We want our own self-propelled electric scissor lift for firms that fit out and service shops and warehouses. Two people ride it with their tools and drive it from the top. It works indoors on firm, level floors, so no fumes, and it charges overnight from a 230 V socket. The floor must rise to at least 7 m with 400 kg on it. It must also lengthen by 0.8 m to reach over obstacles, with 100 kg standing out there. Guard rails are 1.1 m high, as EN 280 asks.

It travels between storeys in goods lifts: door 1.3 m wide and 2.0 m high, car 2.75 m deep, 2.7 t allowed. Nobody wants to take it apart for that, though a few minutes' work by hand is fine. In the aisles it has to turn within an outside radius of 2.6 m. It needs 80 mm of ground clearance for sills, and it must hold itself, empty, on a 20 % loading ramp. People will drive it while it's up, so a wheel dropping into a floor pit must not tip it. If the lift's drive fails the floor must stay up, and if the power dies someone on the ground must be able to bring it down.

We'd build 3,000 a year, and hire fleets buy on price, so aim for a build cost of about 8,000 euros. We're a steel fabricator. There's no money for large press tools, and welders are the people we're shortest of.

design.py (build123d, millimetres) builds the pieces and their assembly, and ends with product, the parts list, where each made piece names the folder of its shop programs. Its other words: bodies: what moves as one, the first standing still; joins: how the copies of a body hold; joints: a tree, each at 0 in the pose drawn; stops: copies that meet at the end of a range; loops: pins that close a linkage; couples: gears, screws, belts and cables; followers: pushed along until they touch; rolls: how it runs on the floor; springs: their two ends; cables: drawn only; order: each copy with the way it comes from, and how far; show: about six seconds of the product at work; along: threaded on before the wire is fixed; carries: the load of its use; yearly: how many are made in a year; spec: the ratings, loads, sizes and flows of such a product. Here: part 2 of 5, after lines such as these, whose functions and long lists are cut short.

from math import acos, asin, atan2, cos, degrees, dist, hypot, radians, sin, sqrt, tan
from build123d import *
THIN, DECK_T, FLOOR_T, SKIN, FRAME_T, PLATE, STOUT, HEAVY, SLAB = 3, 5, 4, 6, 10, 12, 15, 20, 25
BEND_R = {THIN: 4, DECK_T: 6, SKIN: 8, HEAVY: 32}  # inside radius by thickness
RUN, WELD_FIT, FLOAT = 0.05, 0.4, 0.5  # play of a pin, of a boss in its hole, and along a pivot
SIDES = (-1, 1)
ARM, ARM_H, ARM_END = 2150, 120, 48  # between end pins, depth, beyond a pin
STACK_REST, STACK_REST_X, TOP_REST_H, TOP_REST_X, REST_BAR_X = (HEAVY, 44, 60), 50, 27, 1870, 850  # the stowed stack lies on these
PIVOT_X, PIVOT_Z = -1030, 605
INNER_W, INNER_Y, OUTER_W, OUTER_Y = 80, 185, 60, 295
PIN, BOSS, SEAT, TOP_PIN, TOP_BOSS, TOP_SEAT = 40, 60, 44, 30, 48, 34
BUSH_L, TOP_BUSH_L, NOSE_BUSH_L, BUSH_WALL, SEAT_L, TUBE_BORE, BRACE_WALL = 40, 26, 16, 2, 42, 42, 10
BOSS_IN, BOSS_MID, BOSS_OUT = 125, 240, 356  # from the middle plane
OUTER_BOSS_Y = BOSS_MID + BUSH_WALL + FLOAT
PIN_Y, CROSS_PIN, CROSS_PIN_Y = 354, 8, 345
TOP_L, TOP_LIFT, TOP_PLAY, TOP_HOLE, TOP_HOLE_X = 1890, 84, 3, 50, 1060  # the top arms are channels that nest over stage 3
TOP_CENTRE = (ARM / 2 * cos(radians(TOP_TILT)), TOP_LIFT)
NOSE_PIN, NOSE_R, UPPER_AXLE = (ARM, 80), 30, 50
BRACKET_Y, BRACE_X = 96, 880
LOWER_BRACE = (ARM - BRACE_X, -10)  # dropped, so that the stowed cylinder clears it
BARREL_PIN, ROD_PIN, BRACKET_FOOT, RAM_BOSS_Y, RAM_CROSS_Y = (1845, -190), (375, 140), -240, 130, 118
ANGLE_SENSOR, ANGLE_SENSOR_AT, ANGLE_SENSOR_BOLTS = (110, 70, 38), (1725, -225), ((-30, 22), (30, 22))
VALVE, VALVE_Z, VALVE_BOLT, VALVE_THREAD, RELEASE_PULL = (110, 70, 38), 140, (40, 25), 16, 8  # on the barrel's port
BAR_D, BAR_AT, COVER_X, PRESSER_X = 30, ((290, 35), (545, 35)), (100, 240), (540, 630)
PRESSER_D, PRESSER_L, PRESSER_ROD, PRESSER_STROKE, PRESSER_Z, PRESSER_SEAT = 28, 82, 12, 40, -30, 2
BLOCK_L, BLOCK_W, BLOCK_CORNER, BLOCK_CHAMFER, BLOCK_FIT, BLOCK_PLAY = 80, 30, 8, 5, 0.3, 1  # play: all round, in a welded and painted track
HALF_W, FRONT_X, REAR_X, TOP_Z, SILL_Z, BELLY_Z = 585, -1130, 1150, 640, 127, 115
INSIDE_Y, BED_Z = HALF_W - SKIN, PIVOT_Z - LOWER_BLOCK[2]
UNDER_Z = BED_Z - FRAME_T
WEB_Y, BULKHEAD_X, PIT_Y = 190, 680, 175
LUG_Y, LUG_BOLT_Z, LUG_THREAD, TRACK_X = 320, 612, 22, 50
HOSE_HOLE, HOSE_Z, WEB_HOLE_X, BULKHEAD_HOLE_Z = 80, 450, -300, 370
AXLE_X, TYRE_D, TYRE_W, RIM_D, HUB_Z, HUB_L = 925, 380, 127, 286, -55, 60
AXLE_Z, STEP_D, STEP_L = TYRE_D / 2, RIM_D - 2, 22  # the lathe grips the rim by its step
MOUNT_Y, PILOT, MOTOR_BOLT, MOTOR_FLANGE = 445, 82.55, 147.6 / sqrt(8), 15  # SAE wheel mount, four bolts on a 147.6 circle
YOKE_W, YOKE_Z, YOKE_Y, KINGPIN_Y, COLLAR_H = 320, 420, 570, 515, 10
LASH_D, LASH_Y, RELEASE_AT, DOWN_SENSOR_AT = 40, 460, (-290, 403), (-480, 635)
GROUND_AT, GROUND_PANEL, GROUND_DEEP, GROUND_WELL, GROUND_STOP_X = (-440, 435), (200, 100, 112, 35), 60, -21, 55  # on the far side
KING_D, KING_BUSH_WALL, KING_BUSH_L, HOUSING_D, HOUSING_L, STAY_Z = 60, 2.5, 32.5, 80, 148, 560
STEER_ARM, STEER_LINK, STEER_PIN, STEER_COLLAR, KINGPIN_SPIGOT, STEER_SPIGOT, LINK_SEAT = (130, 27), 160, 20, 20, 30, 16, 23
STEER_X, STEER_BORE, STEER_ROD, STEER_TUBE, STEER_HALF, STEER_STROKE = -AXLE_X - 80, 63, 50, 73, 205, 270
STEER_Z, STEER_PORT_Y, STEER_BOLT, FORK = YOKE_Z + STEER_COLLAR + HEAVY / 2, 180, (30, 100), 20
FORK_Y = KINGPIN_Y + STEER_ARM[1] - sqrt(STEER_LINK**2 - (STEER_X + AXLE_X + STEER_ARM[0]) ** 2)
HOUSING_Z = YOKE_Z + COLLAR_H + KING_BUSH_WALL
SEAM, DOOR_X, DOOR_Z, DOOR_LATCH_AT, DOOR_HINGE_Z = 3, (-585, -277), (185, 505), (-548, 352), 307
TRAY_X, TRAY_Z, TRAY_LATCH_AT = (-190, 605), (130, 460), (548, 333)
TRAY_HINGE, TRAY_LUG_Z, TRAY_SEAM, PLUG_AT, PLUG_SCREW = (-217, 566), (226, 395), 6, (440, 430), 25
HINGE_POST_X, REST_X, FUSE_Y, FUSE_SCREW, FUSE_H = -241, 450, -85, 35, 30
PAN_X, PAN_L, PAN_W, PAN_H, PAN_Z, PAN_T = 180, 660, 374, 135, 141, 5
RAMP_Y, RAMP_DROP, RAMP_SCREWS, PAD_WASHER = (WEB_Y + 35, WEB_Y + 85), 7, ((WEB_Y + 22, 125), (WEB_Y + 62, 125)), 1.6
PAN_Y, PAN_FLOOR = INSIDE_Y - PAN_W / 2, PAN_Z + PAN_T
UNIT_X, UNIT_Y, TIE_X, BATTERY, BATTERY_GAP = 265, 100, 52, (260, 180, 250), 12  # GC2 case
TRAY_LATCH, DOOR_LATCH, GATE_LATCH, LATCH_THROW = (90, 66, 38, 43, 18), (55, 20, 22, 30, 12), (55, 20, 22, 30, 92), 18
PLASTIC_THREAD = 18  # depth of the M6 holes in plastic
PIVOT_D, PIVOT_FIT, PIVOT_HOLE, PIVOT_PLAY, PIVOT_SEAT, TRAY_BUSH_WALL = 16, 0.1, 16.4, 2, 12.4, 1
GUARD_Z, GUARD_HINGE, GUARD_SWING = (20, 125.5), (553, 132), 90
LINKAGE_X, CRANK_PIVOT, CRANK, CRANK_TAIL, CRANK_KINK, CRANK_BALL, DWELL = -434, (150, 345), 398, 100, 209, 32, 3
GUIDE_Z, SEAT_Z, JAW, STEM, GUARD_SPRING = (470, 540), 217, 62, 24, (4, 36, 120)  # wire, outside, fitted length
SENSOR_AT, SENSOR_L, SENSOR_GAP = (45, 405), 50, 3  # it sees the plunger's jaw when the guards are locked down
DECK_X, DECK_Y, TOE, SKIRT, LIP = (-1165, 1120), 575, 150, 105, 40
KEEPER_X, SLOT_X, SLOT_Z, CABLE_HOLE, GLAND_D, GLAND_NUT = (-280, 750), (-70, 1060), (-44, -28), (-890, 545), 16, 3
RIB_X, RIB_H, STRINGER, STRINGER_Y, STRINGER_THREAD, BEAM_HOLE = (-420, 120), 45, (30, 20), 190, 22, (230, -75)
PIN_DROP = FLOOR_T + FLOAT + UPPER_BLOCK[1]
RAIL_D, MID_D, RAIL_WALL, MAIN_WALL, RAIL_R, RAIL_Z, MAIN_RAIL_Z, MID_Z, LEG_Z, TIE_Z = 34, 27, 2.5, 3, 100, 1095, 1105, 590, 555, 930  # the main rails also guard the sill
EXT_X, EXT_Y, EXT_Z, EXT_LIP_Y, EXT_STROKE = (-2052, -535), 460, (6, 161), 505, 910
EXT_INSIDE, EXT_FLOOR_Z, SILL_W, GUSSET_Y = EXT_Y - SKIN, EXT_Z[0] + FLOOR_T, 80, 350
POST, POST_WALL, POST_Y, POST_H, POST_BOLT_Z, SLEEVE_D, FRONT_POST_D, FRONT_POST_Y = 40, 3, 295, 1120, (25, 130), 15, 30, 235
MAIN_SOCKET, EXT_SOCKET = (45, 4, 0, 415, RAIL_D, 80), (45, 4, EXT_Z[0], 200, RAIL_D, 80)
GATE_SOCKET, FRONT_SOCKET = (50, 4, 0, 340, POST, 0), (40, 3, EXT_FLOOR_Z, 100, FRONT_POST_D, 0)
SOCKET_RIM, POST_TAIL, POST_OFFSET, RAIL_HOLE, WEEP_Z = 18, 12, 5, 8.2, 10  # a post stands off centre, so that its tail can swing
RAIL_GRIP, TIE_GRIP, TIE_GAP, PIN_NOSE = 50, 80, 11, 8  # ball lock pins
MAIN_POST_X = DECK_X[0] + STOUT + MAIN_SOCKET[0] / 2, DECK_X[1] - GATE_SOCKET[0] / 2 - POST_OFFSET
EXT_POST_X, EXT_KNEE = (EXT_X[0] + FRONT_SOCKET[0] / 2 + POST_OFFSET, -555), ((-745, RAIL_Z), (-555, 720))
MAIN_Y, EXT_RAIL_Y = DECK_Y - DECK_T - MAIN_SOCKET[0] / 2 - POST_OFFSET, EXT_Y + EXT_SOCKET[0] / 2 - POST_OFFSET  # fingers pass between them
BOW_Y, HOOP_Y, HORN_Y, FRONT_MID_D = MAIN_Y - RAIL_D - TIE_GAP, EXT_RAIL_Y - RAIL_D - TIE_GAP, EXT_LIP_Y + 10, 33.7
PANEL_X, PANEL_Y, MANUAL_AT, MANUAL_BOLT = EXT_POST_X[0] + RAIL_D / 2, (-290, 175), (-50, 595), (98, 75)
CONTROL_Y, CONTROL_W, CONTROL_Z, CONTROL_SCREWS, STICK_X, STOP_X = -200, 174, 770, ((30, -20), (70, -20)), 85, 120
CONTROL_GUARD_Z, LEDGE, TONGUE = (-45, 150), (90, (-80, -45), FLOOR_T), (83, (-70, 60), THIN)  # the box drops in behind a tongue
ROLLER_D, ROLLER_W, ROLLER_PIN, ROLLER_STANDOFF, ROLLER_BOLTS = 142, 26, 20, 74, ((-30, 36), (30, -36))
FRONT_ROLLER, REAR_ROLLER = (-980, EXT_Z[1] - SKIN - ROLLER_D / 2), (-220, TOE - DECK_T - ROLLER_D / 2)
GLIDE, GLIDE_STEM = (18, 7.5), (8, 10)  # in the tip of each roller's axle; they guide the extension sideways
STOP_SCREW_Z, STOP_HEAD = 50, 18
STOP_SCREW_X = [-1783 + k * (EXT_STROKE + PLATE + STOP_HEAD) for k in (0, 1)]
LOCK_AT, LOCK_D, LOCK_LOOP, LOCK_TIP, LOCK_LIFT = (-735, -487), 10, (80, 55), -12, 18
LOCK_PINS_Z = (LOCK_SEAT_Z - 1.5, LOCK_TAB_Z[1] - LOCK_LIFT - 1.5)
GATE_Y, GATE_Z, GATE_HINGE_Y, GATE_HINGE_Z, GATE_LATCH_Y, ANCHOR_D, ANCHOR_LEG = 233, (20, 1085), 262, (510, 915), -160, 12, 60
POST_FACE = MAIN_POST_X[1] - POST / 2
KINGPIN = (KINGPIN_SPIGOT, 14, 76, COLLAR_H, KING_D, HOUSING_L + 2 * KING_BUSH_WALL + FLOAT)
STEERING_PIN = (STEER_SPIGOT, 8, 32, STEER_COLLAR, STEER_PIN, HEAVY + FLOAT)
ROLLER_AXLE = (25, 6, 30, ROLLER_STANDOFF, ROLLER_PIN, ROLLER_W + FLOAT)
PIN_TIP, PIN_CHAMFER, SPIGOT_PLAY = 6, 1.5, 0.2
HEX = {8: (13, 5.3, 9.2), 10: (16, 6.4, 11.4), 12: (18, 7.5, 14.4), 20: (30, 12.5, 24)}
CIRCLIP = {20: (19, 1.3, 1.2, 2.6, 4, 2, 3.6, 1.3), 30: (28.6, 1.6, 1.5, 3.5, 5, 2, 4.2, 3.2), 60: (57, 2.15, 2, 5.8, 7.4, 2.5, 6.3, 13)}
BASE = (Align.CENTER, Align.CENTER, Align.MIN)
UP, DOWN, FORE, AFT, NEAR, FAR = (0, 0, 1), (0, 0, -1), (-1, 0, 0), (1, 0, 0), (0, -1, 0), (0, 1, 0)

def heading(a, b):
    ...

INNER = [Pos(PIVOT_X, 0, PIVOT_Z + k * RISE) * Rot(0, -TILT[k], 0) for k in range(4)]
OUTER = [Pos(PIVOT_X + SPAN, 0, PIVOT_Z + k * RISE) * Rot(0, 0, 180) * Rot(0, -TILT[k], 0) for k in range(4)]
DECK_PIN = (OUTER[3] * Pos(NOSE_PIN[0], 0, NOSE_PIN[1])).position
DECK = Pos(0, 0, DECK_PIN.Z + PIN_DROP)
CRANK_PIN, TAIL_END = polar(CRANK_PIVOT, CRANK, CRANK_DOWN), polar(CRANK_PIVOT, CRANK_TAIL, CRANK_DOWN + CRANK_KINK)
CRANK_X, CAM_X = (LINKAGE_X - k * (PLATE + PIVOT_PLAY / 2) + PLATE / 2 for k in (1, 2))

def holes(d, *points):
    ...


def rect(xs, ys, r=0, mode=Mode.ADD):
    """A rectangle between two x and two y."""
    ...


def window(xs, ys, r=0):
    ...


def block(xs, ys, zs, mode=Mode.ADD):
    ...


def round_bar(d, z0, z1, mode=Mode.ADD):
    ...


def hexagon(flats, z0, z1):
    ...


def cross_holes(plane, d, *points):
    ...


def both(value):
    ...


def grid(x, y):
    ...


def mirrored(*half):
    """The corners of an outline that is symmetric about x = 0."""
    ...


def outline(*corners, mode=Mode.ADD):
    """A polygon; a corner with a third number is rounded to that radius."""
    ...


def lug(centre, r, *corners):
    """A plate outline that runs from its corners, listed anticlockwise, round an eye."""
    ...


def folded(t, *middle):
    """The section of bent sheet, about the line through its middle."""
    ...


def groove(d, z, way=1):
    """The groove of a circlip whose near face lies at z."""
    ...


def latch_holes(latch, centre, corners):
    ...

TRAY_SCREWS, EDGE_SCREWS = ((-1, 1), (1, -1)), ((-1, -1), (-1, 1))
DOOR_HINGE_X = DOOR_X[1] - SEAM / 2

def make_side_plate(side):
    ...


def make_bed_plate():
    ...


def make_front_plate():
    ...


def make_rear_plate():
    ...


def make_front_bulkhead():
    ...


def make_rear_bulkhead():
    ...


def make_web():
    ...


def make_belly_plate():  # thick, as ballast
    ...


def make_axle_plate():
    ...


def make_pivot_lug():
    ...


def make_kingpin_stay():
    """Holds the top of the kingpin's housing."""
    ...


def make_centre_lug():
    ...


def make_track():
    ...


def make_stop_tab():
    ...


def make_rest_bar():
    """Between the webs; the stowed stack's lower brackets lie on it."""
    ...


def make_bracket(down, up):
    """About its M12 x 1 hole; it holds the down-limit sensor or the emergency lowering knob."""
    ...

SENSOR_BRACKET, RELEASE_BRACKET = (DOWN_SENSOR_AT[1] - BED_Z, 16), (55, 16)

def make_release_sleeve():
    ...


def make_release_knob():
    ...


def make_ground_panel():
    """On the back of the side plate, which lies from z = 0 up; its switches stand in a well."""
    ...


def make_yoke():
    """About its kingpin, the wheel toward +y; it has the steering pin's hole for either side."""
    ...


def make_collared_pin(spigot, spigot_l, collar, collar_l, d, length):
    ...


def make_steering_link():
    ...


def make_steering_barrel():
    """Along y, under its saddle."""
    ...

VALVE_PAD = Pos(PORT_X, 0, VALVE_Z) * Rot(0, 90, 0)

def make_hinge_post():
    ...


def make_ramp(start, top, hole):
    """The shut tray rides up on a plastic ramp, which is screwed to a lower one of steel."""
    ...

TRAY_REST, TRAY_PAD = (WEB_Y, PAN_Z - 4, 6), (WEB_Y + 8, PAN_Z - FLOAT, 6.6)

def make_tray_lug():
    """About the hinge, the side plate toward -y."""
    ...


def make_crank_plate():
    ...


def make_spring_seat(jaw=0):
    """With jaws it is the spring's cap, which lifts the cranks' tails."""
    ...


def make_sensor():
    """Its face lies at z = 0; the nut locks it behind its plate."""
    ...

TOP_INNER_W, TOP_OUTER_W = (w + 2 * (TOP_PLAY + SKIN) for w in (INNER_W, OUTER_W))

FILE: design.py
def make_top_arm(width):
    """From its lower pin."""
    y, z = (width - SKIN) / 2, ARM_H / 2
    with BuildPart() as arm:
        with BuildSketch(Plane.YZ.offset(-ARM_END)):
            folded(SKIN, (-y, -z), (-y, z - SKIN / 2), (y, z - SKIN / 2), (y, -z))
        extrude(amount=TOP_L + ARM_END)
        cross_holes(Plane.XZ, BOSS + WELD_FIT, (0, 0))
        if width == TOP_OUTER_W:
            cross_holes(Plane.XZ, TOP_HOLE, (TOP_HOLE_X, 0))
    return arm.part


def make_top_lug():
    with BuildPart() as plate:
        with BuildSketch(Plane.XZ):
            lug((0, TOP_LIFT), NOSE_R, (-90, 48), (-90, 28), (90, 28), (90, 48))
            holes(TOP_BOSS + WELD_FIT, (0, TOP_LIFT))
        extrude(amount=SKIN / 2, both=True)
    return plate.part

def make_nose(hole, r):
    with BuildPart() as plate:
        with BuildSketch(Plane.XZ):
            lug(NOSE_PIN, r, (TOP_L, 42), (TOP_L - 150, 42), (TOP_L - 150, -48), (TOP_L + 150, -35))
            holes(hole, NOSE_PIN)
        extrude(amount=STOUT / 2, both=True)
    return plate.part


INNER_NOSE, OUTER_NOSE = (UPPER_AXLE + WELD_FIT, UPPER_AXLE / 2 + 10), (TOP_SEAT, NOSE_R)


# Each spring pin's hole is drilled through boss and pin together, as the stage is pinned; here each piece has it beforehand
def make_boss(d, bore, start, end, cross=0):
    """Along z, which is measured from the stack's middle plane."""
    with BuildPart() as boss:
        round_bar(d, start, end)
        round_bar(bore, start, end, Mode.SUBTRACT)
        if cross:
            cross_holes(Plane.YZ, CROSS_PIN, (0, cross))
    return boss.part


INNER_BOSS, OUTER_BOSS = (BOSS, SEAT, BOSS_IN, BOSS_MID), (BOSS, PIN, OUTER_BOSS_Y, BOSS_OUT, CROSS_PIN_Y)
TOP_INNER_BOSS, TOP_OUTER_BOSS = (TOP_BOSS, TOP_SEAT, BOSS_IN, BOSS_MID), (TOP_BOSS, TOP_PIN, OUTER_BOSS_Y, BOSS_OUT, CROSS_PIN_Y)
RAM_BOSS = (BOSS, PIN, BRACKET_Y - PLATE / 2, RAM_BOSS_Y, RAM_CROSS_Y)
HOUSING = (HOUSING_D, KING_D + 2 * KING_BUSH_WALL, 0, HOUSING_L)
INNER_FACE = INNER_Y - INNER_W / 2
BRACE, CROSS_BAR = (BOSS, BOSS - 2 * BRACE_WALL, -INNER_FACE, INNER_FACE), (BAR_D, BAR_D - 6, -INNER_FACE, INNER_FACE)


def make_cross_tube():
    floor = BOSS_MID - SEAT_L
    half = [(TUBE_BORE / 2, floor - 0.55), (SEAT / 2, floor), (SEAT / 2, BOSS_MID), (BOSS / 2, BOSS_MID)]  # a bush seat ends in the drill's cone
    with BuildPart() as tube:
        with BuildSketch(Plane.XZ):
            outline(*half, *((r, -z) for r, z in reversed(half)))
        revolve(axis=Axis.Z)
    return tube.part


def make_pin(d, start, end, cross=(), clips=0):
    """Cross: where spring pins hold it. Clips: half the room between its two circlips."""
    with BuildPart() as pin:
        round_bar(d - RUN, start, end)
        chamfer(pin.edges().filter_by(GeomType.CIRCLE), PIN_CHAMFER)
        for z in cross:
            cross_holes(Plane.YZ, CROSS_PIN, (0, z))
        for s in SIDES if clips else ():
            groove(d, s * clips, s)
    return pin.part


LOWER_BLOCK_Y, UPPER_BLOCK_Y = BOSS_OUT + FLOAT + BLOCK_W / 2, DECK_Y - DECK_T - BLOCK_PLAY - BLOCK_W / 2
DECK_LUG_Y = STOUT / 2 + BUSH_WALL + FLOAT + PLATE / 2
DECK_CLIP = DECK_LUG_Y + PLATE / 2 + FLOAT
OUTER_NOSE_Y, INNER_NOSE_Y = OUTER_Y - (TOP_OUTER_W + STOUT) / 2, INNER_Y + (TOP_INNER_W + STOUT) / 2
END_PIN = (PIN, *both(PIN_Y), both(CROSS_PIN_Y))
CENTRE_PIN, TOP_CENTRE_PIN = ((d, BOSS_IN - BUSH_WALL, PIN_Y, (CROSS_PIN_Y,)) for d in (PIN, TOP_PIN))
LOWER_AXLE = (PIN, *both(LOWER_BLOCK_Y + BLOCK_W / 2 - 1), both(CROSS_PIN_Y))
RAM_PIN, DECK_PIVOT = (PIN, *both(RAM_BOSS_Y - 2), both(RAM_CROSS_Y)), (TOP_PIN, *both(DECK_CLIP + PIN_TIP), (), DECK_CLIP)
FORK_PIN = (STEER_PIN, *both(FORK + FLOAT + PIN_TIP), (), FORK + FLOAT)
UPPER_AXLE_Y = UPPER_BLOCK_Y + BLOCK_W / 2 - 1


def make_upper_axle():
    with BuildPart() as axle:
        round_bar(UPPER_AXLE, *both(UPPER_AXLE_Y))
    return axle.part


def make_collar(shaft):
    with BuildPart() as collar:
        with BuildSketch():
            Circle(shaft / 2 + 10)
            holes(shaft + WELD_FIT, (0, 0))
        extrude(amount=SKIN)
    return collar.part


def make_slide_block(axle, up, down):
    with BuildPart() as slide:
        with BuildSketch():
            rect(both(BLOCK_L / 2), (-down, up), BLOCK_CORNER)
            holes(axle + BLOCK_FIT, (0, 0))
        extrude(amount=BLOCK_W / 2, both=True)
        chamfer(slide.faces().sort_by(Axis.Z)[-1].outer_wire().edges(), BLOCK_CHAMFER)  # clears the bend of its track
    return slide.part


def make_lower_bracket():
    with BuildPart() as plate:
        with BuildSketch(Plane.XZ):
            brace = LOWER_BRACE[0]
            outline((brace - 45, 45, 20), (brace - 45, -55, 20), (1715, BRACKET_FOOT, 30), (1920, BRACKET_FOOT, 30), (ARM + 45, -22, 30), (ARM + 45, 45, 20))
            holes(BOSS + WELD_FIT, LOWER_BRACE, (ARM, 0), BARREL_PIN)
            holes(8, *((ANGLE_SENSOR_AT[0] + x, ANGLE_SENSOR_AT[1] + z) for x, z in ANGLE_SENSOR_BOLTS))
        extrude(amount=PLATE / 2, both=True)
    return plate.part


def make_upper_bracket():
    with BuildPart() as plate:
        with BuildSketch(Plane.XZ):
            outline((-45, -45, 20), (BRACE_X + 50, -45, 20), (BRACE_X + 50, 60, 20), (350, 205, 50), (-45, 35, 30))
            holes(BOSS + WELD_FIT, (0, 0), (BRACE_X, 0), ROD_PIN)
        extrude(amount=PLATE / 2, both=True)
    return plate.part


def make_cross_plate(xs, y, tapped=False):
    with BuildPart() as plate:
        with BuildSketch():
            rect(xs, both(y))
            if tapped:
                holes(PRESSER_D, (sum(xs) / 2, 0))
        extrude(amount=FRAME_T)
    return plate.part


COVER, PRESSER = (COVER_X, INNER_Y + INNER_W / 2 - 15), (PRESSER_X, INNER_FACE, True)


def make_presser():
    """The gas spring's threaded body, with its lock nut."""
    with BuildPart() as body:
        round_bar(PRESSER_D, 0, PRESSER_L)
        hexagon(36, PRESSER_SEAT + FRAME_T, PRESSER_SEAT + FRAME_T + 8)
        round_bar(PRESSER_ROD + 0.1, 0, PRESSER_STROKE + 20, Mode.SUBTRACT)
    return body.part


def make_angle_sensor():
    with BuildPart() as sensor:
        Box(*ANGLE_SENSOR, align=BASE)
        cross_holes(Plane.XY, 9, *ANGLE_SENSOR_BOLTS)
    return sensor.part


RELEASE_SEAT = Pos(0, -VALVE[1] / 2, VALVE[2] / 2) * Rot(90, 0, 0)


def make_lowering_valve():
    with BuildPart() as valve:
        Box(*VALVE, align=BASE)
        cross_holes(Plane.XY, 9, *grid(*VALVE_BOLT))
        with Locations(RELEASE_SEAT):
            round_bar(8.1, 0, -25, Mode.SUBTRACT)
    return valve.part


def make_pad(length, width, height):
    """A rest, a wear pad or a length of grip tape."""
    with BuildPart() as pad:
        Box(length, width, height, align=BASE)
    return pad.part


TOP_REST = (*STACK_REST[:2], TOP_REST_H)


# Platform
def roller_holes(centre):
    cross_holes(Plane.XZ, ROLLER_AXLE[2] + 14, centre)  # room for the axle's fillet weld
    cross_holes(Plane.XZ, 11, *((centre[0] + x, centre[1] + z) for x, z in ROLLER_BOLTS))


def make_deck_side(side):
    lip, top, foot = -side * (LIP - DECK_T / 2), TOE - DECK_T / 2, DECK_T / 2 - SKIRT
    with BuildPart() as plate:
        with BuildSketch(Plane.YZ.offset(DECK_X[0])):
            folded(DECK_T, (0, TOE), (0, foot), (lip, foot))
        extrude(amount=DECK_X[1] - DECK_X[0])
        block((KEEPER_X[0] - DECK_T, KEEPER_X[1] + DECK_T), both(LIP), (TOE - 15, TOE), Mode.SUBTRACT)  # bend reliefs
        with BuildSketch(Plane.YZ.offset(KEEPER_X[0])):
            folded(DECK_T, (0, 0), (0, top), (lip, top))  # holds the rear roller down
        extrude(amount=KEEPER_X[1] - KEEPER_X[0])
        with BuildSketch(Plane.XZ):
            rect(SLOT_X, SLOT_Z, 6)
        extrude(amount=DECK_T, both=True, mode=Mode.SUBTRACT)
        roller_holes(FRONT_ROLLER)
    return plate.part

def make_deck_floor():
    with BuildPart() as floor:
        with BuildSketch():
            rect(DECK_X, both(DECK_Y - DECK_T))
            for s in SIDES:
                window((DECK_X[0], DECK_X[0] + STOUT), (s * HORN_Y, s * DECK_Y))
            with Locations(*((LOCK_AT[0] + k * EXT_STROKE / 2, LOCK_AT[1]) for k in range(3))):
                SlotOverall(LOCK_D + 14, LOCK_D + 4, rotation=90, mode=Mode.SUBTRACT)  # the lock pin finds these despite the extension's side play
            holes(GLAND_D + 0.5, CABLE_HOLE)  # for an M16 x 1.5 cable gland
        extrude(amount=-FLOOR_T)
    return floor.part


def make_deck_rib():
    with BuildPart() as rib:
        with BuildSketch(Plane.YZ):
            rect(both(DECK_Y - DECK_T), (-FLOOR_T, -FLOOR_T - RIB_H))
        extrude(amount=DECK_T)
    return rib.part


def make_front_beam():
    """Its two horns take the side load of the front posts."""
    side, foot, corner = DECK_Y - DECK_T, DECK_T - SKIRT, BEND_R[DECK_T]
    with BuildPart() as beam:
        with BuildSketch(Plane.YZ):
            outline(*mirrored((side - corner, foot), (side, foot + corner), (side, TOE), (HORN_Y, TOE), (HORN_Y, -FLOOR_T)))
            holes(16, *((y, BEAM_HOLE[1]) for y in both(BEAM_HOLE[0])))
        extrude(amount=STOUT)
    return beam.part


STRINGER_L, STRINGER_Z = DECK_X[1] - RIB_X[1] - DECK_T, -FLOOR_T - STRINGER[1] / 2


def make_stringer():
    """Under the floor's rear bay, along z from its rear end; the upper axle passes beneath it."""
    with BuildPart() as bar:
        block(both(STRINGER[0] / 2), both(STRINGER[1] / 2), (0, -STRINGER_L))
        round_bar(8, 0, -STRINGER_THREAD, Mode.SUBTRACT)
    return bar.part


def make_rear_panel():
    sill = POST_Y - GATE_SOCKET[0] / 2
    with BuildPart() as panel:
        with BuildSketch(Plane.YZ):
            outline(*mirrored((DECK_Y, -SKIRT), (DECK_Y, TOE), (sill, TOE), (sill, 0)))
            holes(11, *((y, z) for y in both(POST_Y) for z in POST_BOLT_Z))
            holes(9, *((y, STRINGER_Z) for y in both(STRINGER_Y)))
        extrude(amount=DECK_T)
    return panel.part


def make_toe_web():
    """Leads the side load of a rear post into the gate's socket, and so into the rear panel."""
    with BuildPart() as web:
        with BuildSketch(Plane.YZ):
            rect((POST_Y + GATE_SOCKET[0] / 2, DECK_Y - DECK_T - MAIN_SOCKET[0]), (0, TOE))
        extrude(amount=SKIN / 2, both=True)
    return web.part


def make_deck_lug():
    with BuildPart() as plate:
        with BuildSketch(Plane.XZ):
            front = DECK_X[0] + STOUT - DECK_PIN.X
            lug((0, -PIN_DROP), 25, (55, -FLOOR_T), (front, -FLOOR_T), (front, -FLOOR_T - RIB_H))
            holes(TOP_PIN, (0, -PIN_DROP))
        extrude(amount=PLATE / 2, both=True)
    return plate.part


def make_stop_block():
    """The lock's lower tab passes under its nose."""
    nose, foot, side, top = EXT_Y + 3, EXT_LIP_Y + 7, DECK_Y - DECK_T, STOP_SCREW_Z + 12
    with BuildPart() as stop:
        with BuildSketch(Plane.YZ):
            outline((foot, 0), (side, 0), (side, top), (nose, top), (nose, 20), (foot, 20, 5))
        extrude(amount=PLATE / 2, both=True)
    return stop.part


def make_roller_plate():
    with BuildPart() as plate:
        with BuildSketch(Plane.XZ):
            RectangleRounded(95, 120, 6)
            holes(ROLLER_AXLE[0], (0, 0))
            holes(11, *ROLLER_BOLTS)
        extrude(amount=FRAME_T / 2, both=True)
    return plate.part


def make_roller_axle():
    tip = ROLLER_STANDOFF + ROLLER_AXLE[5] + PIN_TIP
    with BuildPart() as axle:
        add(make_collared_pin(*ROLLER_AXLE))
        round_bar(GLIDE_STEM[0], tip, tip - GLIDE_STEM[1] - 2, Mode.SUBTRACT)
    return axle.part


def make_glide():
    with BuildPart() as glide:
        round_bar(GLIDE[0], 0, GLIDE[1])
        fillet(glide.edges().sort_by(Axis.Z)[-1], 3)
        round_bar(GLIDE_STEM[0], 0, -GLIDE_STEM[1])
    return glide.part


def make_roller():
    with BuildPart() as roller:
        round_bar(ROLLER_D, 0, ROLLER_W)
        fillet(roller.edges().filter_by(GeomType.CIRCLE), 2)
        round_bar(ROLLER_PIN + 0.2, 0, ROLLER_W, Mode.SUBTRACT)
    return roller.part


def make_extension_side(side):
    web, top = EXT_Y - SKIN / 2, EXT_Z[1] - SKIN / 2
    with BuildPart() as plate:
        with BuildSketch(Plane.YZ.offset(EXT_X[0])):
            folded(SKIN, (0, EXT_Z[0]), (0, top), (side * (EXT_LIP_Y - web), top))
        extrude(amount=REAR_ROLLER[0] + 55 - EXT_X[0])  # it runs on behind the floor, to spread the rollers
        for x in EXT_POST_X:
            block([x + d for d in both(EXT_SOCKET[0] / 2 + 3)], both(60), (EXT_Z[1] - 15, EXT_Z[1]), Mode.SUBTRACT)
        roller_holes(REAR_ROLLER)
        cross_holes(Plane.XZ, 13.5, *((x, STOP_SCREW_Z) for x in STOP_SCREW_X))
        if side < 0:
            cross_holes(Plane.XY, LOCK_D + 1, (LOCK_AT[0], LOCK_AT[1] + web))
    return plate.part


def make_extension_floor():
    with BuildPart() as floor:
        with BuildSketch():
            rect(EXT_X, both(EXT_INSIDE))
            holes(12, *((x, y) for x in (EXT_X[0] + 20, EXT_X[1] - SILL_W - 20) for y in both(EXT_INSIDE - 20)))  # drains
        extrude(amount=FLOOR_T)
    return floor.part


def make_extension_front():
    with BuildPart() as plate:
        with BuildSketch(Plane.YZ):
            rect(both(EXT_Y), EXT_Z)
        extrude(amount=-DECK_T)
    return plate.part


def make_sill():
    with BuildPart() as sill:
        with BuildSketch():
            rect((EXT_X[1] - SILL_W, EXT_X[1]), both(EXT_INSIDE))
        extrude(amount=FRAME_T)
    return sill.part


def make_gusset():
    """Stays the extension's rear post on the sill."""
    toe, top = GUSSET_Y, EXT_Z[1] - EXT_FLOOR_Z - 16
    with BuildPart() as gusset:
        with BuildSketch(Plane.YZ):
            outline((toe, FRAME_T), (EXT_INSIDE, FRAME_T), (EXT_INSIDE, top), (EXT_INSIDE - 10, top), (toe, 2 * FRAME_T))
        extrude(amount=SKIN / 2, both=True)
    return gusset.part


def make_lock_tab():
    with BuildPart() as tab:
        with BuildSketch():
            lug((0, 0), 14, *((x, -EXT_Y - LOCK_AT[1]) for x in (15, -15)))
            holes(LOCK_D + 1, (0, 0))
        extrude(amount=SKIN)
    return tab.part


def make_bent(path, d, wall, r, cross=()):
    """Tube or rod in the plane xz. Cross: the plane, diameter and place of each hole."""
    with BuildPart() as tube:
        with BuildLine(Plane.XZ) as line:
            FilletPolyline(*path, radius=r)
        with BuildSketch(Plane.XY.offset(path[0][1]) * Pos(path[0][0], 0)):
            Circle(d / 2)
            if wall:
                Circle(d / 2 - wall, mode=Mode.SUBTRACT)
        sweep(path=line.wire())
        for (x, z), way, hole in cross:
            with Locations(Plane((x, 0, z), z_dir=way)):
                Cylinder(hole / 2, 1.2 * d, mode=Mode.SUBTRACT)
    return tube.part


def rail(path, *cross, wall=RAIL_WALL):
    return path, RAIL_D, wall, RAIL_R, [(place, way, RAIL_HOLE) for place, way in cross]


def hoop(xs, foot, top):
    return [(xs[0], foot), (xs[0], top), (xs[1], top), (xs[1], foot)]


def pinned_posts(xs, socket):
    """The holes for the pivots and lock pins of a side rail."""
    return [((x, socket[3] + z), AFT) for x in xs for z in (0, socket[5])]


MAIN_FOOT, EXT_FOOT, GATE_FOOT, FRONT_FOOT = (socket[3] - POST_TAIL for socket in (MAIN_SOCKET, EXT_SOCKET, GATE_SOCKET, FRONT_SOCKET))
MAIN_RAIL = rail(hoop(MAIN_POST_X, MAIN_FOOT, MAIN_RAIL_Z), *pinned_posts(MAIN_POST_X, MAIN_SOCKET), ((MAIN_POST_X[1], TIE_Z), FAR), wall=MAIN_WALL)
EXT_RAIL = rail([(EXT_POST_X[0], EXT_FOOT), (EXT_POST_X[0], RAIL_Z), *EXT_KNEE, (EXT_POST_X[1], EXT_FOOT)], *pinned_posts(EXT_POST_X, EXT_SOCKET), ((EXT_POST_X[0], TIE_Z), FAR))
FRONT_RAIL = rail(hoop(both(HOOP_Y), LEG_Z, RAIL_Z), *(((y, TIE_Z), AFT) for y in both(HOOP_Y)))
REAR_BOW = rail([(BOW_Y, LEG_Z), (BOW_Y, RAIL_Z), (POST_Y + POST / 2, RAIL_Z)], ((BOW_Y, TIE_Z), AFT))
GATE_HOOP = rail(hoop(both(GATE_Y), *GATE_Z))
LOCK_TOP = EXT_Z[1] + LOCK_LOOP[1]
LOCK_PIN = ([(0, LOCK_TIP), (0, LOCK_TOP), (LOCK_LOOP[0], LOCK_TOP), (LOCK_LOOP[0], EXT_Z[1])], LOCK_D, 0, 20, [((0, z), AFT, 3) for z in LOCK_PINS_Z])


def make_tube(d, wall, start, end, copes=(), cross=()):
    """Along z. Copes and cross holes (place, diameter) lie along x."""
    with BuildPart() as tube:
        round_bar(d, start, end)
        round_bar(d - 2 * wall, start, end, Mode.SUBTRACT)
        for z, hole in (*copes, *cross):
            cross_holes(Plane.YZ, hole, (0, z))
    return tube.part


MAIN_MID, EXT_MID = ((MID_D, RAIL_WALL, *xs, [(x, RAIL_D) for x in xs]) for xs in (MAIN_POST_X, EXT_POST_X))
FRONT_MID = (FRONT_MID_D, RAIL_WALL, *both(HOOP_Y), [(y, RAIL_D) for y in both(HOOP_Y)])
REAR_MID = (MID_D, RAIL_WALL, POST_Y + POST / 2, BOW_Y, [(BOW_Y, RAIL_D)])
FRONT_POST = (FRONT_POST_D, POST_WALL, FRONT_FOOT, MID_Z, [(MID_Z, FRONT_MID_D)], [(FRONT_SOCKET[3], RAIL_HOLE)])
SLEEVE = (SLEEVE_D, 2, *both(GATE_SOCKET[0] / 2))  # keeps its bolt from crushing the gate's socket


def square_tube(size, wall, z0, z1):
    with BuildSketch(Plane.XY.offset(z0)) as section:
        RectangleRounded(size, size, 1.5 * wall)
        RectangleRounded(size - 2 * wall, size - 2 * wall, wall / 2, mode=Mode.SUBTRACT)
    extrude(section.sketch, amount=z1 - z0)


def slot_corner(post):
    """A round post folds into a round-ended slot, a square one into a flat-ended one."""
    return 5 if post == POST else post / 2 + FLOAT


def make_socket(size, wall, foot, pivot, post, lock):
    """Its post folds toward -y, until it lies on the slot's end."""
    top, half, corner = pivot + lock + SOCKET_RIM, post / 2 + FLOAT, slot_corner(post)
    with BuildPart() as socket:
        square_tube(size, wall, foot, top)
        with BuildSketch(Plane.XZ.offset(size / 2)):
            if corner < half:
                rect(both(half), (pivot - half, top + half), corner)
            else:
                with Locations((0, (pivot + top) / 2)):
                    SlotCenterToCenter(top - pivot, 2 * half, rotation=90)
        extrude(amount=-wall - 2, mode=Mode.SUBTRACT)
        cross_holes(Plane.YZ, RAIL_HOLE, *((-POST_OFFSET, z) for z in {pivot, pivot + lock}))
        if foot != EXT_Z[0]:  # it stands on a floor, and is drained
            cross_holes(Plane.YZ, RAIL_HOLE, (0, foot + WEEP_Z))
        if post == POST:
            cross_holes(Plane.XZ, SLEEVE_D + WELD_FIT, *((0, z) for z in POST_BOLT_Z))
    return socket.part


def make_lock_pin(grip):  # the two balls behind its grip, which its button frees, are left out
    with BuildPart() as pin:
        round_bar(8 - RUN, 0, -grip - PIN_NOSE)
        chamfer(pin.edges().sort_by(Axis.Z)[0], 1.2)
        round_bar(12, 0, 4)
        with BuildSketch(Plane.XY.offset(4)):
            SlotOverall(40, 15, rotation=90)
        extrude(amount=9)
        round_bar(8, 13, 16)
    return pin.part


def make_gate_post():
    with BuildPart() as post:
        square_tube(POST, POST_WALL, GATE_FOOT, POST_H)
        cross_holes(Plane.XZ, RAIL_HOLE, (0, GATE_SOCKET[3]))
    return post.part


def make_post_cap():
    with BuildPart() as cap:
        with BuildSketch():
            RectangleRounded(POST, POST, 1.5 * POST_WALL)
        extrude(amount=THIN)
    return cap.part


ANCHOR_L = hypot(ANCHOR_LEG, ANCHOR_LEG)


def make_anchor():
    """A lanyard anchor along x, mitred at both ends."""
    with BuildPart() as anchor:
        Cylinder(ANCHOR_D / 2, 2 * ANCHOR_L, rotation=(0, 90, 0))
        with BuildSketch(Plane.XZ):
            outline((0, -ANCHOR_L / 2), (ANCHOR_L, ANCHOR_L / 2), (-ANCHOR_L, ANCHOR_L / 2))
        extrude(amount=ANCHOR_D, both=True, mode=Mode.INTERSECT)
    return anchor.part


def make_gate_plate(y, zs, latch=False):
    with BuildPart() as plate:
        with BuildSketch(Plane.YZ):
            rect(both(y), zs, 5)
            if latch:
                latch_holes(GATE_LATCH, (GATE_LATCH_Y, MID_Z), EDGE_SCREWS)
        extrude(amount=SKIN)
    return plate.part


GATE_BAR, GATE_TOE = (GATE_Y + 5, (MID_Z - 42, MID_Z + 42), True), (GATE_HINGE_Y, (GATE_Z[0], TOE))
MANUAL_BOLTS = [(MANUAL_AT[0] + y, MANUAL_AT[1] + z) for y, z in grid(*MANUAL_BOLT)]


def make_front_panel():
    with BuildPart() as panel:
        with BuildSketch(Plane.YZ):
            rect(PANEL_Y, (MID_Z - 5, RAIL_Z + 5), 5)
            rect((FRONT_POST_D / 2 - FRONT_POST_Y, PANEL_Y[1]), (MID_Z - 120, MID_Z + 50), 5)
            holes(6.6, *MANUAL_BOLTS)
        extrude(amount=THIN)
    return panel.part


def make_manual_box():
    with BuildPart() as case:
        with BuildSketch(Plane.YZ):
            rect(both(125), (-245, 90), 12)
        extrude(amount=45)
        with Locations(Plane.YZ), Locations(*grid(*MANUAL_BOLT)):
            round_bar(6, 0, PLASTIC_THREAD, Mode.SUBTRACT)
    return case.part


def make_cleat(y, zs, t):
    """The ledge that the control box stands on, or the tongue that keeps it there."""
    with BuildPart() as plate:
        with BuildSketch(Plane.YZ):
            rect(both(y), zs, 5)
        extrude(amount=t)
    return plate.part


def make_control_guard():
    """About the top of the controller."""
    y = CONTROL_W / 2 + THIN / 2
    with BuildPart() as guard:
        with BuildSketch(Plane.XY.offset(CONTROL_GUARD_Z[0])):
            folded(THIN, (85, -y), (THIN / 2, -y), (THIN / 2, y), (85, y))
        extrude(amount=CONTROL_GUARD_Z[1] - CONTROL_GUARD_Z[0])
        cross_holes(Plane.XZ, 6.6, *CONTROL_SCREWS)
    return guard.part


def make_controller():
    with BuildPart() as case:
        block((10, 150), both(CONTROL_W / 2), (-80, 0))
        fillet(case.edges().filter_by(Axis.Y), 10)
        with Locations((STICK_X, 0, 0)):
            Sphere(20.2, mode=Mode.SUBTRACT)
        with Locations((STOP_X, -55, 0)):
            round_bar(18.2, 0, -20, Mode.SUBTRACT)
        for s in SIDES:
            with Locations(Plane.XZ), Locations(*CONTROL_SCREWS):
                round_bar(6, s * CONTROL_W / 2, s * (CONTROL_W / 2 - PLASTIC_THREAD), Mode.SUBTRACT)
    return case.part


def make_joystick():
    with BuildPart() as stick:
        Sphere(20)
        round_bar(14, 0, 50)
        round_bar(34, 45, 130)
        fillet(stick.edges().group_by(Axis.Z)[-1], 12)
    return stick.part


def make_stop_button():
    with BuildPart() as button:
        round_bar(18, -15, 16)
        round_bar(40, 16, 32)
        fillet(button.edges().group_by(Axis.Z)[-1], 9)
    return button.part


# Standard parts
def make_bolt(d, length):
    with BuildPart() as bolt:
        with BuildSketch():
            RegularPolygon(HEX[d][0] / 2, 6, major_radius=False)
        extrude(amount=HEX[d][1])
        round_bar(d, 0, -length)
    return bolt.part


def make_nut(d):
    with BuildPart() as nut:
        with BuildSketch():
            RegularPolygon(HEX[d][0] / 2, 6, major_radius=False)
            holes(d, (0, 0))
        extrude(amount=HEX[d][2])
    return nut.part


def make_screw(d, length, head, head_h, socket, shoulder=0, shoulder_l=0):
    with BuildPart() as screw:
        top = shoulder_l + head_h
        round_bar(head, shoulder_l, top)
        chamfer(screw.edges().group_by(Axis.Z)[-1], 0.5 * head_h if head_h < 4 else 1)
        round_bar(d, 0, -length)
        if shoulder:
            round_bar(shoulder, 0, shoulder_l)
        with BuildSketch(Plane.XY.offset(top)):
            RegularPolygon(socket / 2, 6, major_radius=False)
        extrude(amount=-head_h / 2, mode=Mode.SUBTRACT)
    return screw.part


def make_ring(bore, d, z0, z1):
    """A washer, plain bush or spring pin; without a bore, a rod."""
    with BuildPart() as ring:
        round_bar(d, z0, z1)
        if bore:
            round_bar(bore, z0, z1, Mode.SUBTRACT)
    return ring.part


def make_bush(bore, seat, flange, length):
    """As fitted: it is sold oversize, and takes its size from its H7 seat."""
    wall = (seat - bore) / 2
    with BuildPart() as bush:
        round_bar(seat, wall - length, 0)
        round_bar(flange, 0, wall)
        round_bar(bore, -length, length, Mode.SUBTRACT)
    return bush.part


def make_grommet(hole, t):
    with BuildPart() as grommet:
        round_bar(hole, *both(t / 2))
        for s in SIDES:
            round_bar(hole + 6, s * t / 2, s * (t / 2 + 2.5))
        round_bar(hole - 10, *both(hole), Mode.SUBTRACT)
    return grommet.part


def make_gland():  # grips the control cable where it comes through the floor
    with BuildPart() as gland:
        round_bar(21.2, 5.5, 25)
        fillet(gland.edges().sort_by(Axis.Z)[-1], 3)
        round_bar(15.2, 3.5, 5.5)
        round_bar(GLAND_D, -8, 0)
        with BuildSketch():
            RegularPolygon(19 / 2, 6, major_radius=False)
        extrude(amount=3.5)
        round_bar(10.2, -8, 25, Mode.SUBTRACT)
    return gland.part


def make_gland_nut():
    with BuildPart() as nut:
        with BuildSketch():
            RegularPolygon(19 / 2, 6, major_radius=False)
            holes(GLAND_D, (0, 0))
        extrude(amount=GLAND_NUT)
    return nut.part


def make_circlip(d):
    floor, _, t, width, ear, hole, gap, _ = CIRCLIP[d]
    r, across = floor / 2, gap / 2 + hole
    with BuildPart() as clip:
        with BuildSketch() as flat:
            with Locations((0, 0.2 * width)):
                Circle(r + 0.8 * width)
            rect(both(across + hole), (-0.6 * r, -d))
            Circle(r + ear, mode=Mode.INTERSECT)
            holes(floor, (0, 0))
            window(both(gap / 2), (0, -d))
            fillet(flat.vertices(), 0.15 * width)
            holes(hole, *((x, -sqrt((r + ear - hole) ** 2 - across**2)) for x in both(across)))
        extrude(amount=t)
    return clip.part


def make_rivet(d, grip):
    with BuildPart() as rivet:
        round_bar(d, 0, -grip)
        round_bar(1.75 * d, 0, 0.6 * d)
        round_bar(1.5 * d, -grip, -grip - 0.5 * d)
    return rivet.part


# Places
def at(x, y, z, way=UP, x_dir=None):
    """A place whose z points along way; on an upright face its y points up."""
    return Location(Plane((x, y, z), x_dir or (AFT if way[2] else Vector(UP).cross(Vector(way))), way))


def back(way):
    return tuple(-v for v in way)


def side_way(s):
    return 0, s, 0


def pinned(point, s=1, y=0):
    """On the pivot through a point of an arm, z along the pivot."""
    return at(point[0], s * y, point[1], side_way(s), AFT)


def spot(place, x=0, y=0, z=0):
    return list((place * Pos(x, y, z)).position)


def turned(s):
    """Leaves a piece of the far side as it is, and turns it round for the near side."""
    return Rot(0, 0, 90 - 90 * s)


FOOT, MIDDLE, HEAD = (0, 0), (ARM / 2, 0), (ARM, 0)
WHEELS = [at(x, s * HALF_W, AXLE_Z, side_way(s)) for x in both(AXLE_X) for s in SIDES]
KINGPINS = [Pos(-AXLE_X, s * KINGPIN_Y, 0) for s in SIDES]
HOUSINGS = [p * Pos(0, 0, HOUSING_Z) for p in KINGPINS]
STEER_PINS = [Pos(-AXLE_X - STEER_ARM[0], s * (KINGPIN_Y + STEER_ARM[1]), YOKE_Z) for s in SIDES]
STEER_PLACE = Pos(STEER_X, 0, STEER_Z)
FORKS = [STEER_PLACE * Pos(0, y, 0) for y in both(FORK_Y)]

LINKS = [fork * Rot(0, 0, heading(tuple(fork.position), tuple(pin.position))) for fork, pin in zip(FORKS, STEER_PINS)]

RAM_PINS = [INNER[0] * pinned(BARREL_PIN), INNER[2] * pinned(ROD_PIN)]
RAM_WAY = (RAM_PINS[1].position - RAM_PINS[0].position).normalized()
LIFT_BARREL, LIFT_ROD = (at(*p.position, tuple(RAM_WAY), Vector(FAR).cross(RAM_WAY)) for p in RAM_PINS)
INNER_ARMS = [[p * Pos(ARM / 2, s * INNER_Y, 0) * turned(s) for s in SIDES] for p in INNER[:3]]
OUTER_ARMS = [[p * Pos(ARM / 2, -s * OUTER_Y, 0) * turned(k) for s in SIDES] for p, k in zip(OUTER, (-1, 1, -1))]
CROSS_TUBES = [(0, HEAD), (1, FOOT), (1, HEAD), (2, FOOT), (2, HEAD), (3, FOOT), (2, MIDDLE)]
INNER_BOSSES = [INNER[k] * pinned(p, s) for k, p in ((0, MIDDLE), (1, MIDDLE), (0, FOOT)) for s in SIDES]
OUTER_BOSSES = [OUTER[k] * pinned(p, -s) for k in range(4) for p in (FOOT, MIDDLE, HEAD)[:3 if k < 3 else 1] for s in SIDES]
BASE_BOSSES = [pinned((PIVOT_X, PIVOT_Z), s) for s in SIDES]
TOP_BOSSES = [OUTER[3] * pinned(TOP_CENTRE, -s) for s in SIDES]
BOSS_ENDS = at(0, 0, BOSS_MID), at(0, 0, BOSS_IN, DOWN)
END_PINS = [BASE_BOSSES[1], *(p for k in range(3) for p in (OUTER[k] * pinned(HEAD), OUTER[k + 1] * pinned(FOOT))), OUTER[2] * pinned(MIDDLE)]
DECK_PIVOTS = [OUTER[3] * pinned(NOSE_PIN, -s, OUTER_NOSE_Y) for s in SIDES]
RAM_BOSSES = [INNER[k] * pinned(p, s) for k, p in ((0, BARREL_PIN), (2, ROD_PIN)) for s in SIDES]
STACK_RESTS = [*(INNER[k] * Pos(ARM - STACK_REST_X, y, ARM_H / 2) for k in (0, 1) for y in both(INNER_Y)),
               *(INNER[k] * at(STACK_REST_X, y, -ARM_H / 2, DOWN) for k in (1, 2) for y in both(INNER_Y))]
TOP_RESTS = [p * at(TOP_REST_X, s * y, ARM_H / 2 - SKIN, DOWN) for p, y in ((INNER[3], INNER_Y), (OUTER[3], -OUTER_Y)) for s in SIDES]
PROP = INNER[1] * Pos(ARM, 0, 0)
PRESSER_PLACE = INNER[0] * Pos(sum(PRESSER_X) / 2, 0, PRESSER_Z)
ANGLE_SENSOR_PLACE = INNER[0] * at(ANGLE_SENSOR_AT[0], -BRACKET_Y - PLATE / 2, ANGLE_SENSOR_AT[1], NEAR)
VALVE_PLACE = LIFT_BARREL * VALVE_PAD
RELEASE, RELEASE_STEM = at(FRONT_X, *RELEASE_AT, FORE, FAR), VALVE_PLACE * RELEASE_SEAT
GROUND = at(GROUND_AT[0], INSIDE_Y, GROUND_AT[1], FAR)
GROUND_STOP = GROUND * Pos(GROUND_STOP_X, 0, GROUND_WELL)
PANS = [Pos(PAN_X, s * PAN_Y, PAN_FLOOR) for s in SIDES]
BATTERIES = [PANS[0] * Pos(x - TIE_X, y - PAN_T, 0) for x, y in grid((BATTERY[0] + BATTERY_GAP) / 2, BATTERY[1] / 2 + 1)]
HOLD_DOWN = PANS[0] * Pos(-TIE_X, 0, BATTERY[2])
FUSE = HOLD_DOWN * Pos(0, FUSE_Y, SKIN)
PLUG = at(PLUG_AT[0], -INSIDE_Y, PLUG_AT[1], NEAR)
TRAY_HINGES = [(s, z) for s in SIDES for z in TRAY_LUG_Z]
TRAY_LATCHES = [at(TRAY_LATCH_AT[0], s * INSIDE_Y, TRAY_LATCH_AT[1], side_way(s), AFT) for s in SIDES]
DOOR_LATCH_PLACE = at(DOOR_LATCH_AT[0], -INSIDE_Y, DOOR_LATCH_AT[1], NEAR, FORE)
GATE_LATCH_PLACE = DECK * at(POST_FACE + POST, GATE_LATCH_Y, MID_Z, FORE, NEAR)
HINGES = [at(DOOR_HINGE_X, -HALF_W, DOOR_HINGE_Z, NEAR), *(DECK * at(POST_FACE, GATE_HINGE_Y, z, FORE, FAR) for z in GATE_HINGE_Z)]
GUARD_LUG_X = BULKHEAD_X - (PLATE + PIVOT_PLAY) / 2
PIVOTS = [  # each with the thickness of the plate that it is clamped in
    *((at(TRAY_HINGE[0], s * TRAY_HINGE[1], z), PLATE) for s, z in TRAY_HINGES),
    *((at(k * BULKHEAD_X, s * GUARD_HINGE[0], GUARD_HINGE[1], (-k, 0, 0)), FRAME_T) for s in SIDES for k in SIDES),
    *((at(LINKAGE_X, y, z, FORE), PLATE) for y, z in (*((0, z) for z in GUIDE_Z), *((y, CRANK_PIVOT[1]) for y in both(CRANK_PIVOT[0])))),
    *((at(CRANK_X - PLATE / 2, y, CRANK_PIN[1], FORE), PLATE) for y in both(CRANK_PIN[0]))]
PAD_SCREWS = [at(REST_X - 1.5 * PLATE, s * y, z, FORE) for s in SIDES for y, z in RAMP_SCREWS]
GUARD_SENSOR = at(LINKAGE_X + 1, *SENSOR_AT, FORE)
DOWN_SENSOR = at(DOWN_SENSOR_AT[0], -INNER_Y - INNER_W / 2 - SENSOR_GAP, DOWN_SENSOR_AT[1], FAR)  # sees the lowest inner arm until the guards are down
ROLLERS = [DECK * pinned(p, s * way, way * y) for p, y, way in ((FRONT_ROLLER, DECK_Y, -1), (REAR_ROLLER, EXT_INSIDE, 1)) for s in SIDES]
ROLLER_BOLT_AT = [(DECK * at(p[0] + x, s * (y + way * FRAME_T), p[1] + z, side_way(s * way)), FRAME_T + t)
                  for p, y, way, t in ((FRONT_ROLLER, DECK_Y, 1, DECK_T), (REAR_ROLLER, EXT_INSIDE, -1, SKIN)) for s in SIDES for x, z in ROLLER_BOLTS]
SIDE_POSTS = [(x, s * y, socket, (k, 0, 0)) for xs, y, socket in ((MAIN_POST_X, MAIN_Y, MAIN_SOCKET), (EXT_POST_X, EXT_RAIL_Y, EXT_SOCKET))
              for s in SIDES for x, k in zip(xs, SIDES)]
END_POSTS = [(x, s * y, socket, side_way(s)) for x, y, socket in ((MAIN_POST_X[1], POST_Y, GATE_SOCKET), (EXT_POST_X[0], FRONT_POST_Y, FRONT_SOCKET)) for s in SIDES]
# The rail bolts are pivots: their lock nuts are run up, not tightened.
RAIL_BOLTS = [(DECK * at(x, y, socket[3], way) * Pos(0, 0, socket[0] / 2), socket[0]) for x, y, socket, way in SIDE_POSTS + END_POSTS]
RAIL_PINS = [DECK * at(x, y, socket[3] + socket[5], way) * Pos(0, 0, socket[0] / 2) for x, y, socket, way in SIDE_POSTS]
TIE_PINS = [DECK * at(x, s * (y - RAIL_D / 2), TIE_Z, side_way(-s)) for x, y in ((MAIN_POST_X[1], BOW_Y), (EXT_POST_X[0], HOOP_Y)) for s in SIDES]
POST_BOLTS = [DECK * at(DECK_X[1] + DECK_T, y, z, AFT) for y in both(POST_Y) for z in POST_BOLT_Z]
STRINGERS = [DECK * at(DECK_X[1], y, STRINGER_Z, AFT) for y in both(STRINGER_Y)]
STOP_SCREWS = [DECK * at(x, s * EXT_Y, STOP_SCREW_Z, side_way(s)) for s in SIDES for x in STOP_SCREW_X]
CONTROL = DECK * Pos(PANEL_X + THIN, CONTROL_Y, CONTROL_Z)
LOCK = DECK * Pos(*LOCK_AT, 0)
ACROSS, OFF_CENTRE = Rot(0, 0, 90), Pos(0, POST_OFFSET, 0)


def behind(place, grip):
    """The place of the nut on a bolt."""
    return place * Pos(0, 0, -grip) * Rot(180, 0, 0)


def copies(piece, places):
    return [place * piece for place in places]


if __name__ == "__main__":
    assembly = Compound(children=[
        Pos(0, SKIN / 2 - HALF_W, 0) * make_side_plate(-1),  # Left side plate-1
        Pos(0, HALF_W - SKIN / 2, 0) * make_side_plate(1),  # Right side plate-1
        Pos(0, 0, UNDER_Z) * make_bed_plate(),  # Bed plate-1
        Pos(FRONT_X, 0, 0) * make_front_plate(),  # Front plate-1
        Pos(REAR_X, 0, 0) * make_rear_plate(),  # Rear plate-1
        Pos(-BULKHEAD_X - FRAME_T / 2, 0, 0) * make_front_bulkhead(),  # Front bulkhead-1
        *copies(make_rear_bulkhead(), [Pos(BULKHEAD_X + FRAME_T / 2, 0, 0) * turned(s) for s in SIDES]),  # Rear bulkhead
        *copies(make_web(), [Pos(0, y, 0) for y in both(WEB_Y - PLATE / 2)]),  # Web
        Pos(0, 0, BELLY_Z) * make_belly_plate(),  # Belly plate-1
        *copies(make_axle_plate(), [Pos(0, y, 0) for y in both(MOUNT_Y - HEAVY / 2)]),  # Axle plate
        *copies(make_pivot_lug(), [Pos(0, y, 0) for y in both(LUG_Y)]),  # Pivot lug
        *copies(make_boss(*OUTER_BOSS), BASE_BOSSES),  # Base boss
        Pos() * make_centre_lug(),  # Centre lug-1
        *copies(make_track(), [Pos((TRACK_X + REAR_X) / 2, s * (LOWER_BLOCK_Y + BLOCK_W / 2 + BLOCK_PLAY), BED_Z) * turned(s) for s in SIDES]),  # Track
        *copies(make_boss(*HOUSING), HOUSINGS),  # Kingpin housing
        *copies(make_kingpin_stay(), [at(0, 0, STAY_Z + PLATE / 2, (0, 0, s)) for s in SIDES]),  # Kingpin stay
        *copies(make_hinge_post(), [Pos(HINGE_POST_X - PLATE / 2, 0, 0) * turned(s) for s in SIDES]),  # Hinge post
        *copies(make_ramp(*TRAY_REST), [Pos(REST_X, 0, 0) * turned(s) for s in SIDES]),  # Tray rest
        *copies(make_ramp(*TRAY_PAD), [Pos(REST_X - PLATE, 0, 0) * turned(s) for s in SIDES]),  # Tray pad
        *copies(make_ring(6.4, 18, 0, PAD_WASHER), PAD_SCREWS),  # Pad washer
        Pos(REST_BAR_X, 0, 0) * make_rest_bar(),  # Rest bar-1
        DOWN_SENSOR * Pos(0, 0, SKIN + 1 - PLATE) * make_bracket(*SENSOR_BRACKET),  # Sensor bracket-1
        DOWN_SENSOR * make_sensor(),  # Down-limit sensor-1
        RELEASE * make_bracket(*RELEASE_BRACKET),  # Release bracket-1
        RELEASE * make_release_sleeve(),  # Release sleeve-1
        RELEASE * make_release_knob(),  # Emergency lowering knob-1
        GROUND * make_ground_panel(),  # Ground panel-1
        GROUND_STOP * make_stop_button(),  # Ground stop-1
        *copies(make_grommet(HOSE_HOLE, PLATE), [at(x, s * (WEB_Y - PLATE / 2), HOSE_Z, FAR) for s in SIDES for x in (WEB_HOLE_X, AXLE_X)]),  # Web grommet
        *copies(make_grommet(HOSE_HOLE, FRAME_T), [at(-BULKHEAD_X - FRAME_T / 2, y, BULKHEAD_HOLE_Z, AFT) for y in both(WEB_Y / 2)]),  # Bulkhead grommet
        Pos(LINKAGE_X, 0, 0) * make_crank_plate(),  # Crank plate-1
        Pos(CRANK_X, 0, SEAT_Z - FRAME_T) * make_spring_seat(),  # Spring seat-1
        *copies(make_tray_lug(), [at(TRAY_HINGE[0], s * TRAY_HINGE[1], z - PLATE / 2, (0, 0, -s)) for s, z in TRAY_HINGES]),  # Tray lug
        *copies(make_stop_tab(), [*(Pos(TRAY_X[1] + 15, y, 410) for y in both(INSIDE_Y - SKIN / 2)), Pos(DOOR_X[0] - 15, SKIN / 2 - INSIDE_Y, 450),
                                  DECK * Pos(POST_FACE - SKIN / 2, -GATE_Y - 25, MID_Z + 90) * ACROSS]),  # Stop tab

        *copies(make_yoke(), [p * turned(s) for p, s in zip(KINGPINS, SIDES)]),  # Yoke
        *copies(make_collared_pin(*KINGPIN), [p * Pos(0, 0, YOKE_Z) for p in KINGPINS]),  # Kingpin
        *copies(make_collared_pin(*STEERING_PIN), STEER_PINS),  # Steering pin
        *copies(make_steering_link(), LINKS),  # Steering link
        *copies(make_ring(STEER_PIN, LINK_SEAT, *both(HEAVY / 2)), [p * Pos(x, 0, 0) for p in LINKS for x in (0, STEER_LINK)]),  # Link bush
        *copies(make_pin(*FORK_PIN), FORKS),  # Fork pin
        STEER_PLACE * make_steering_barrel(),  # Steering cylinder barrel-1
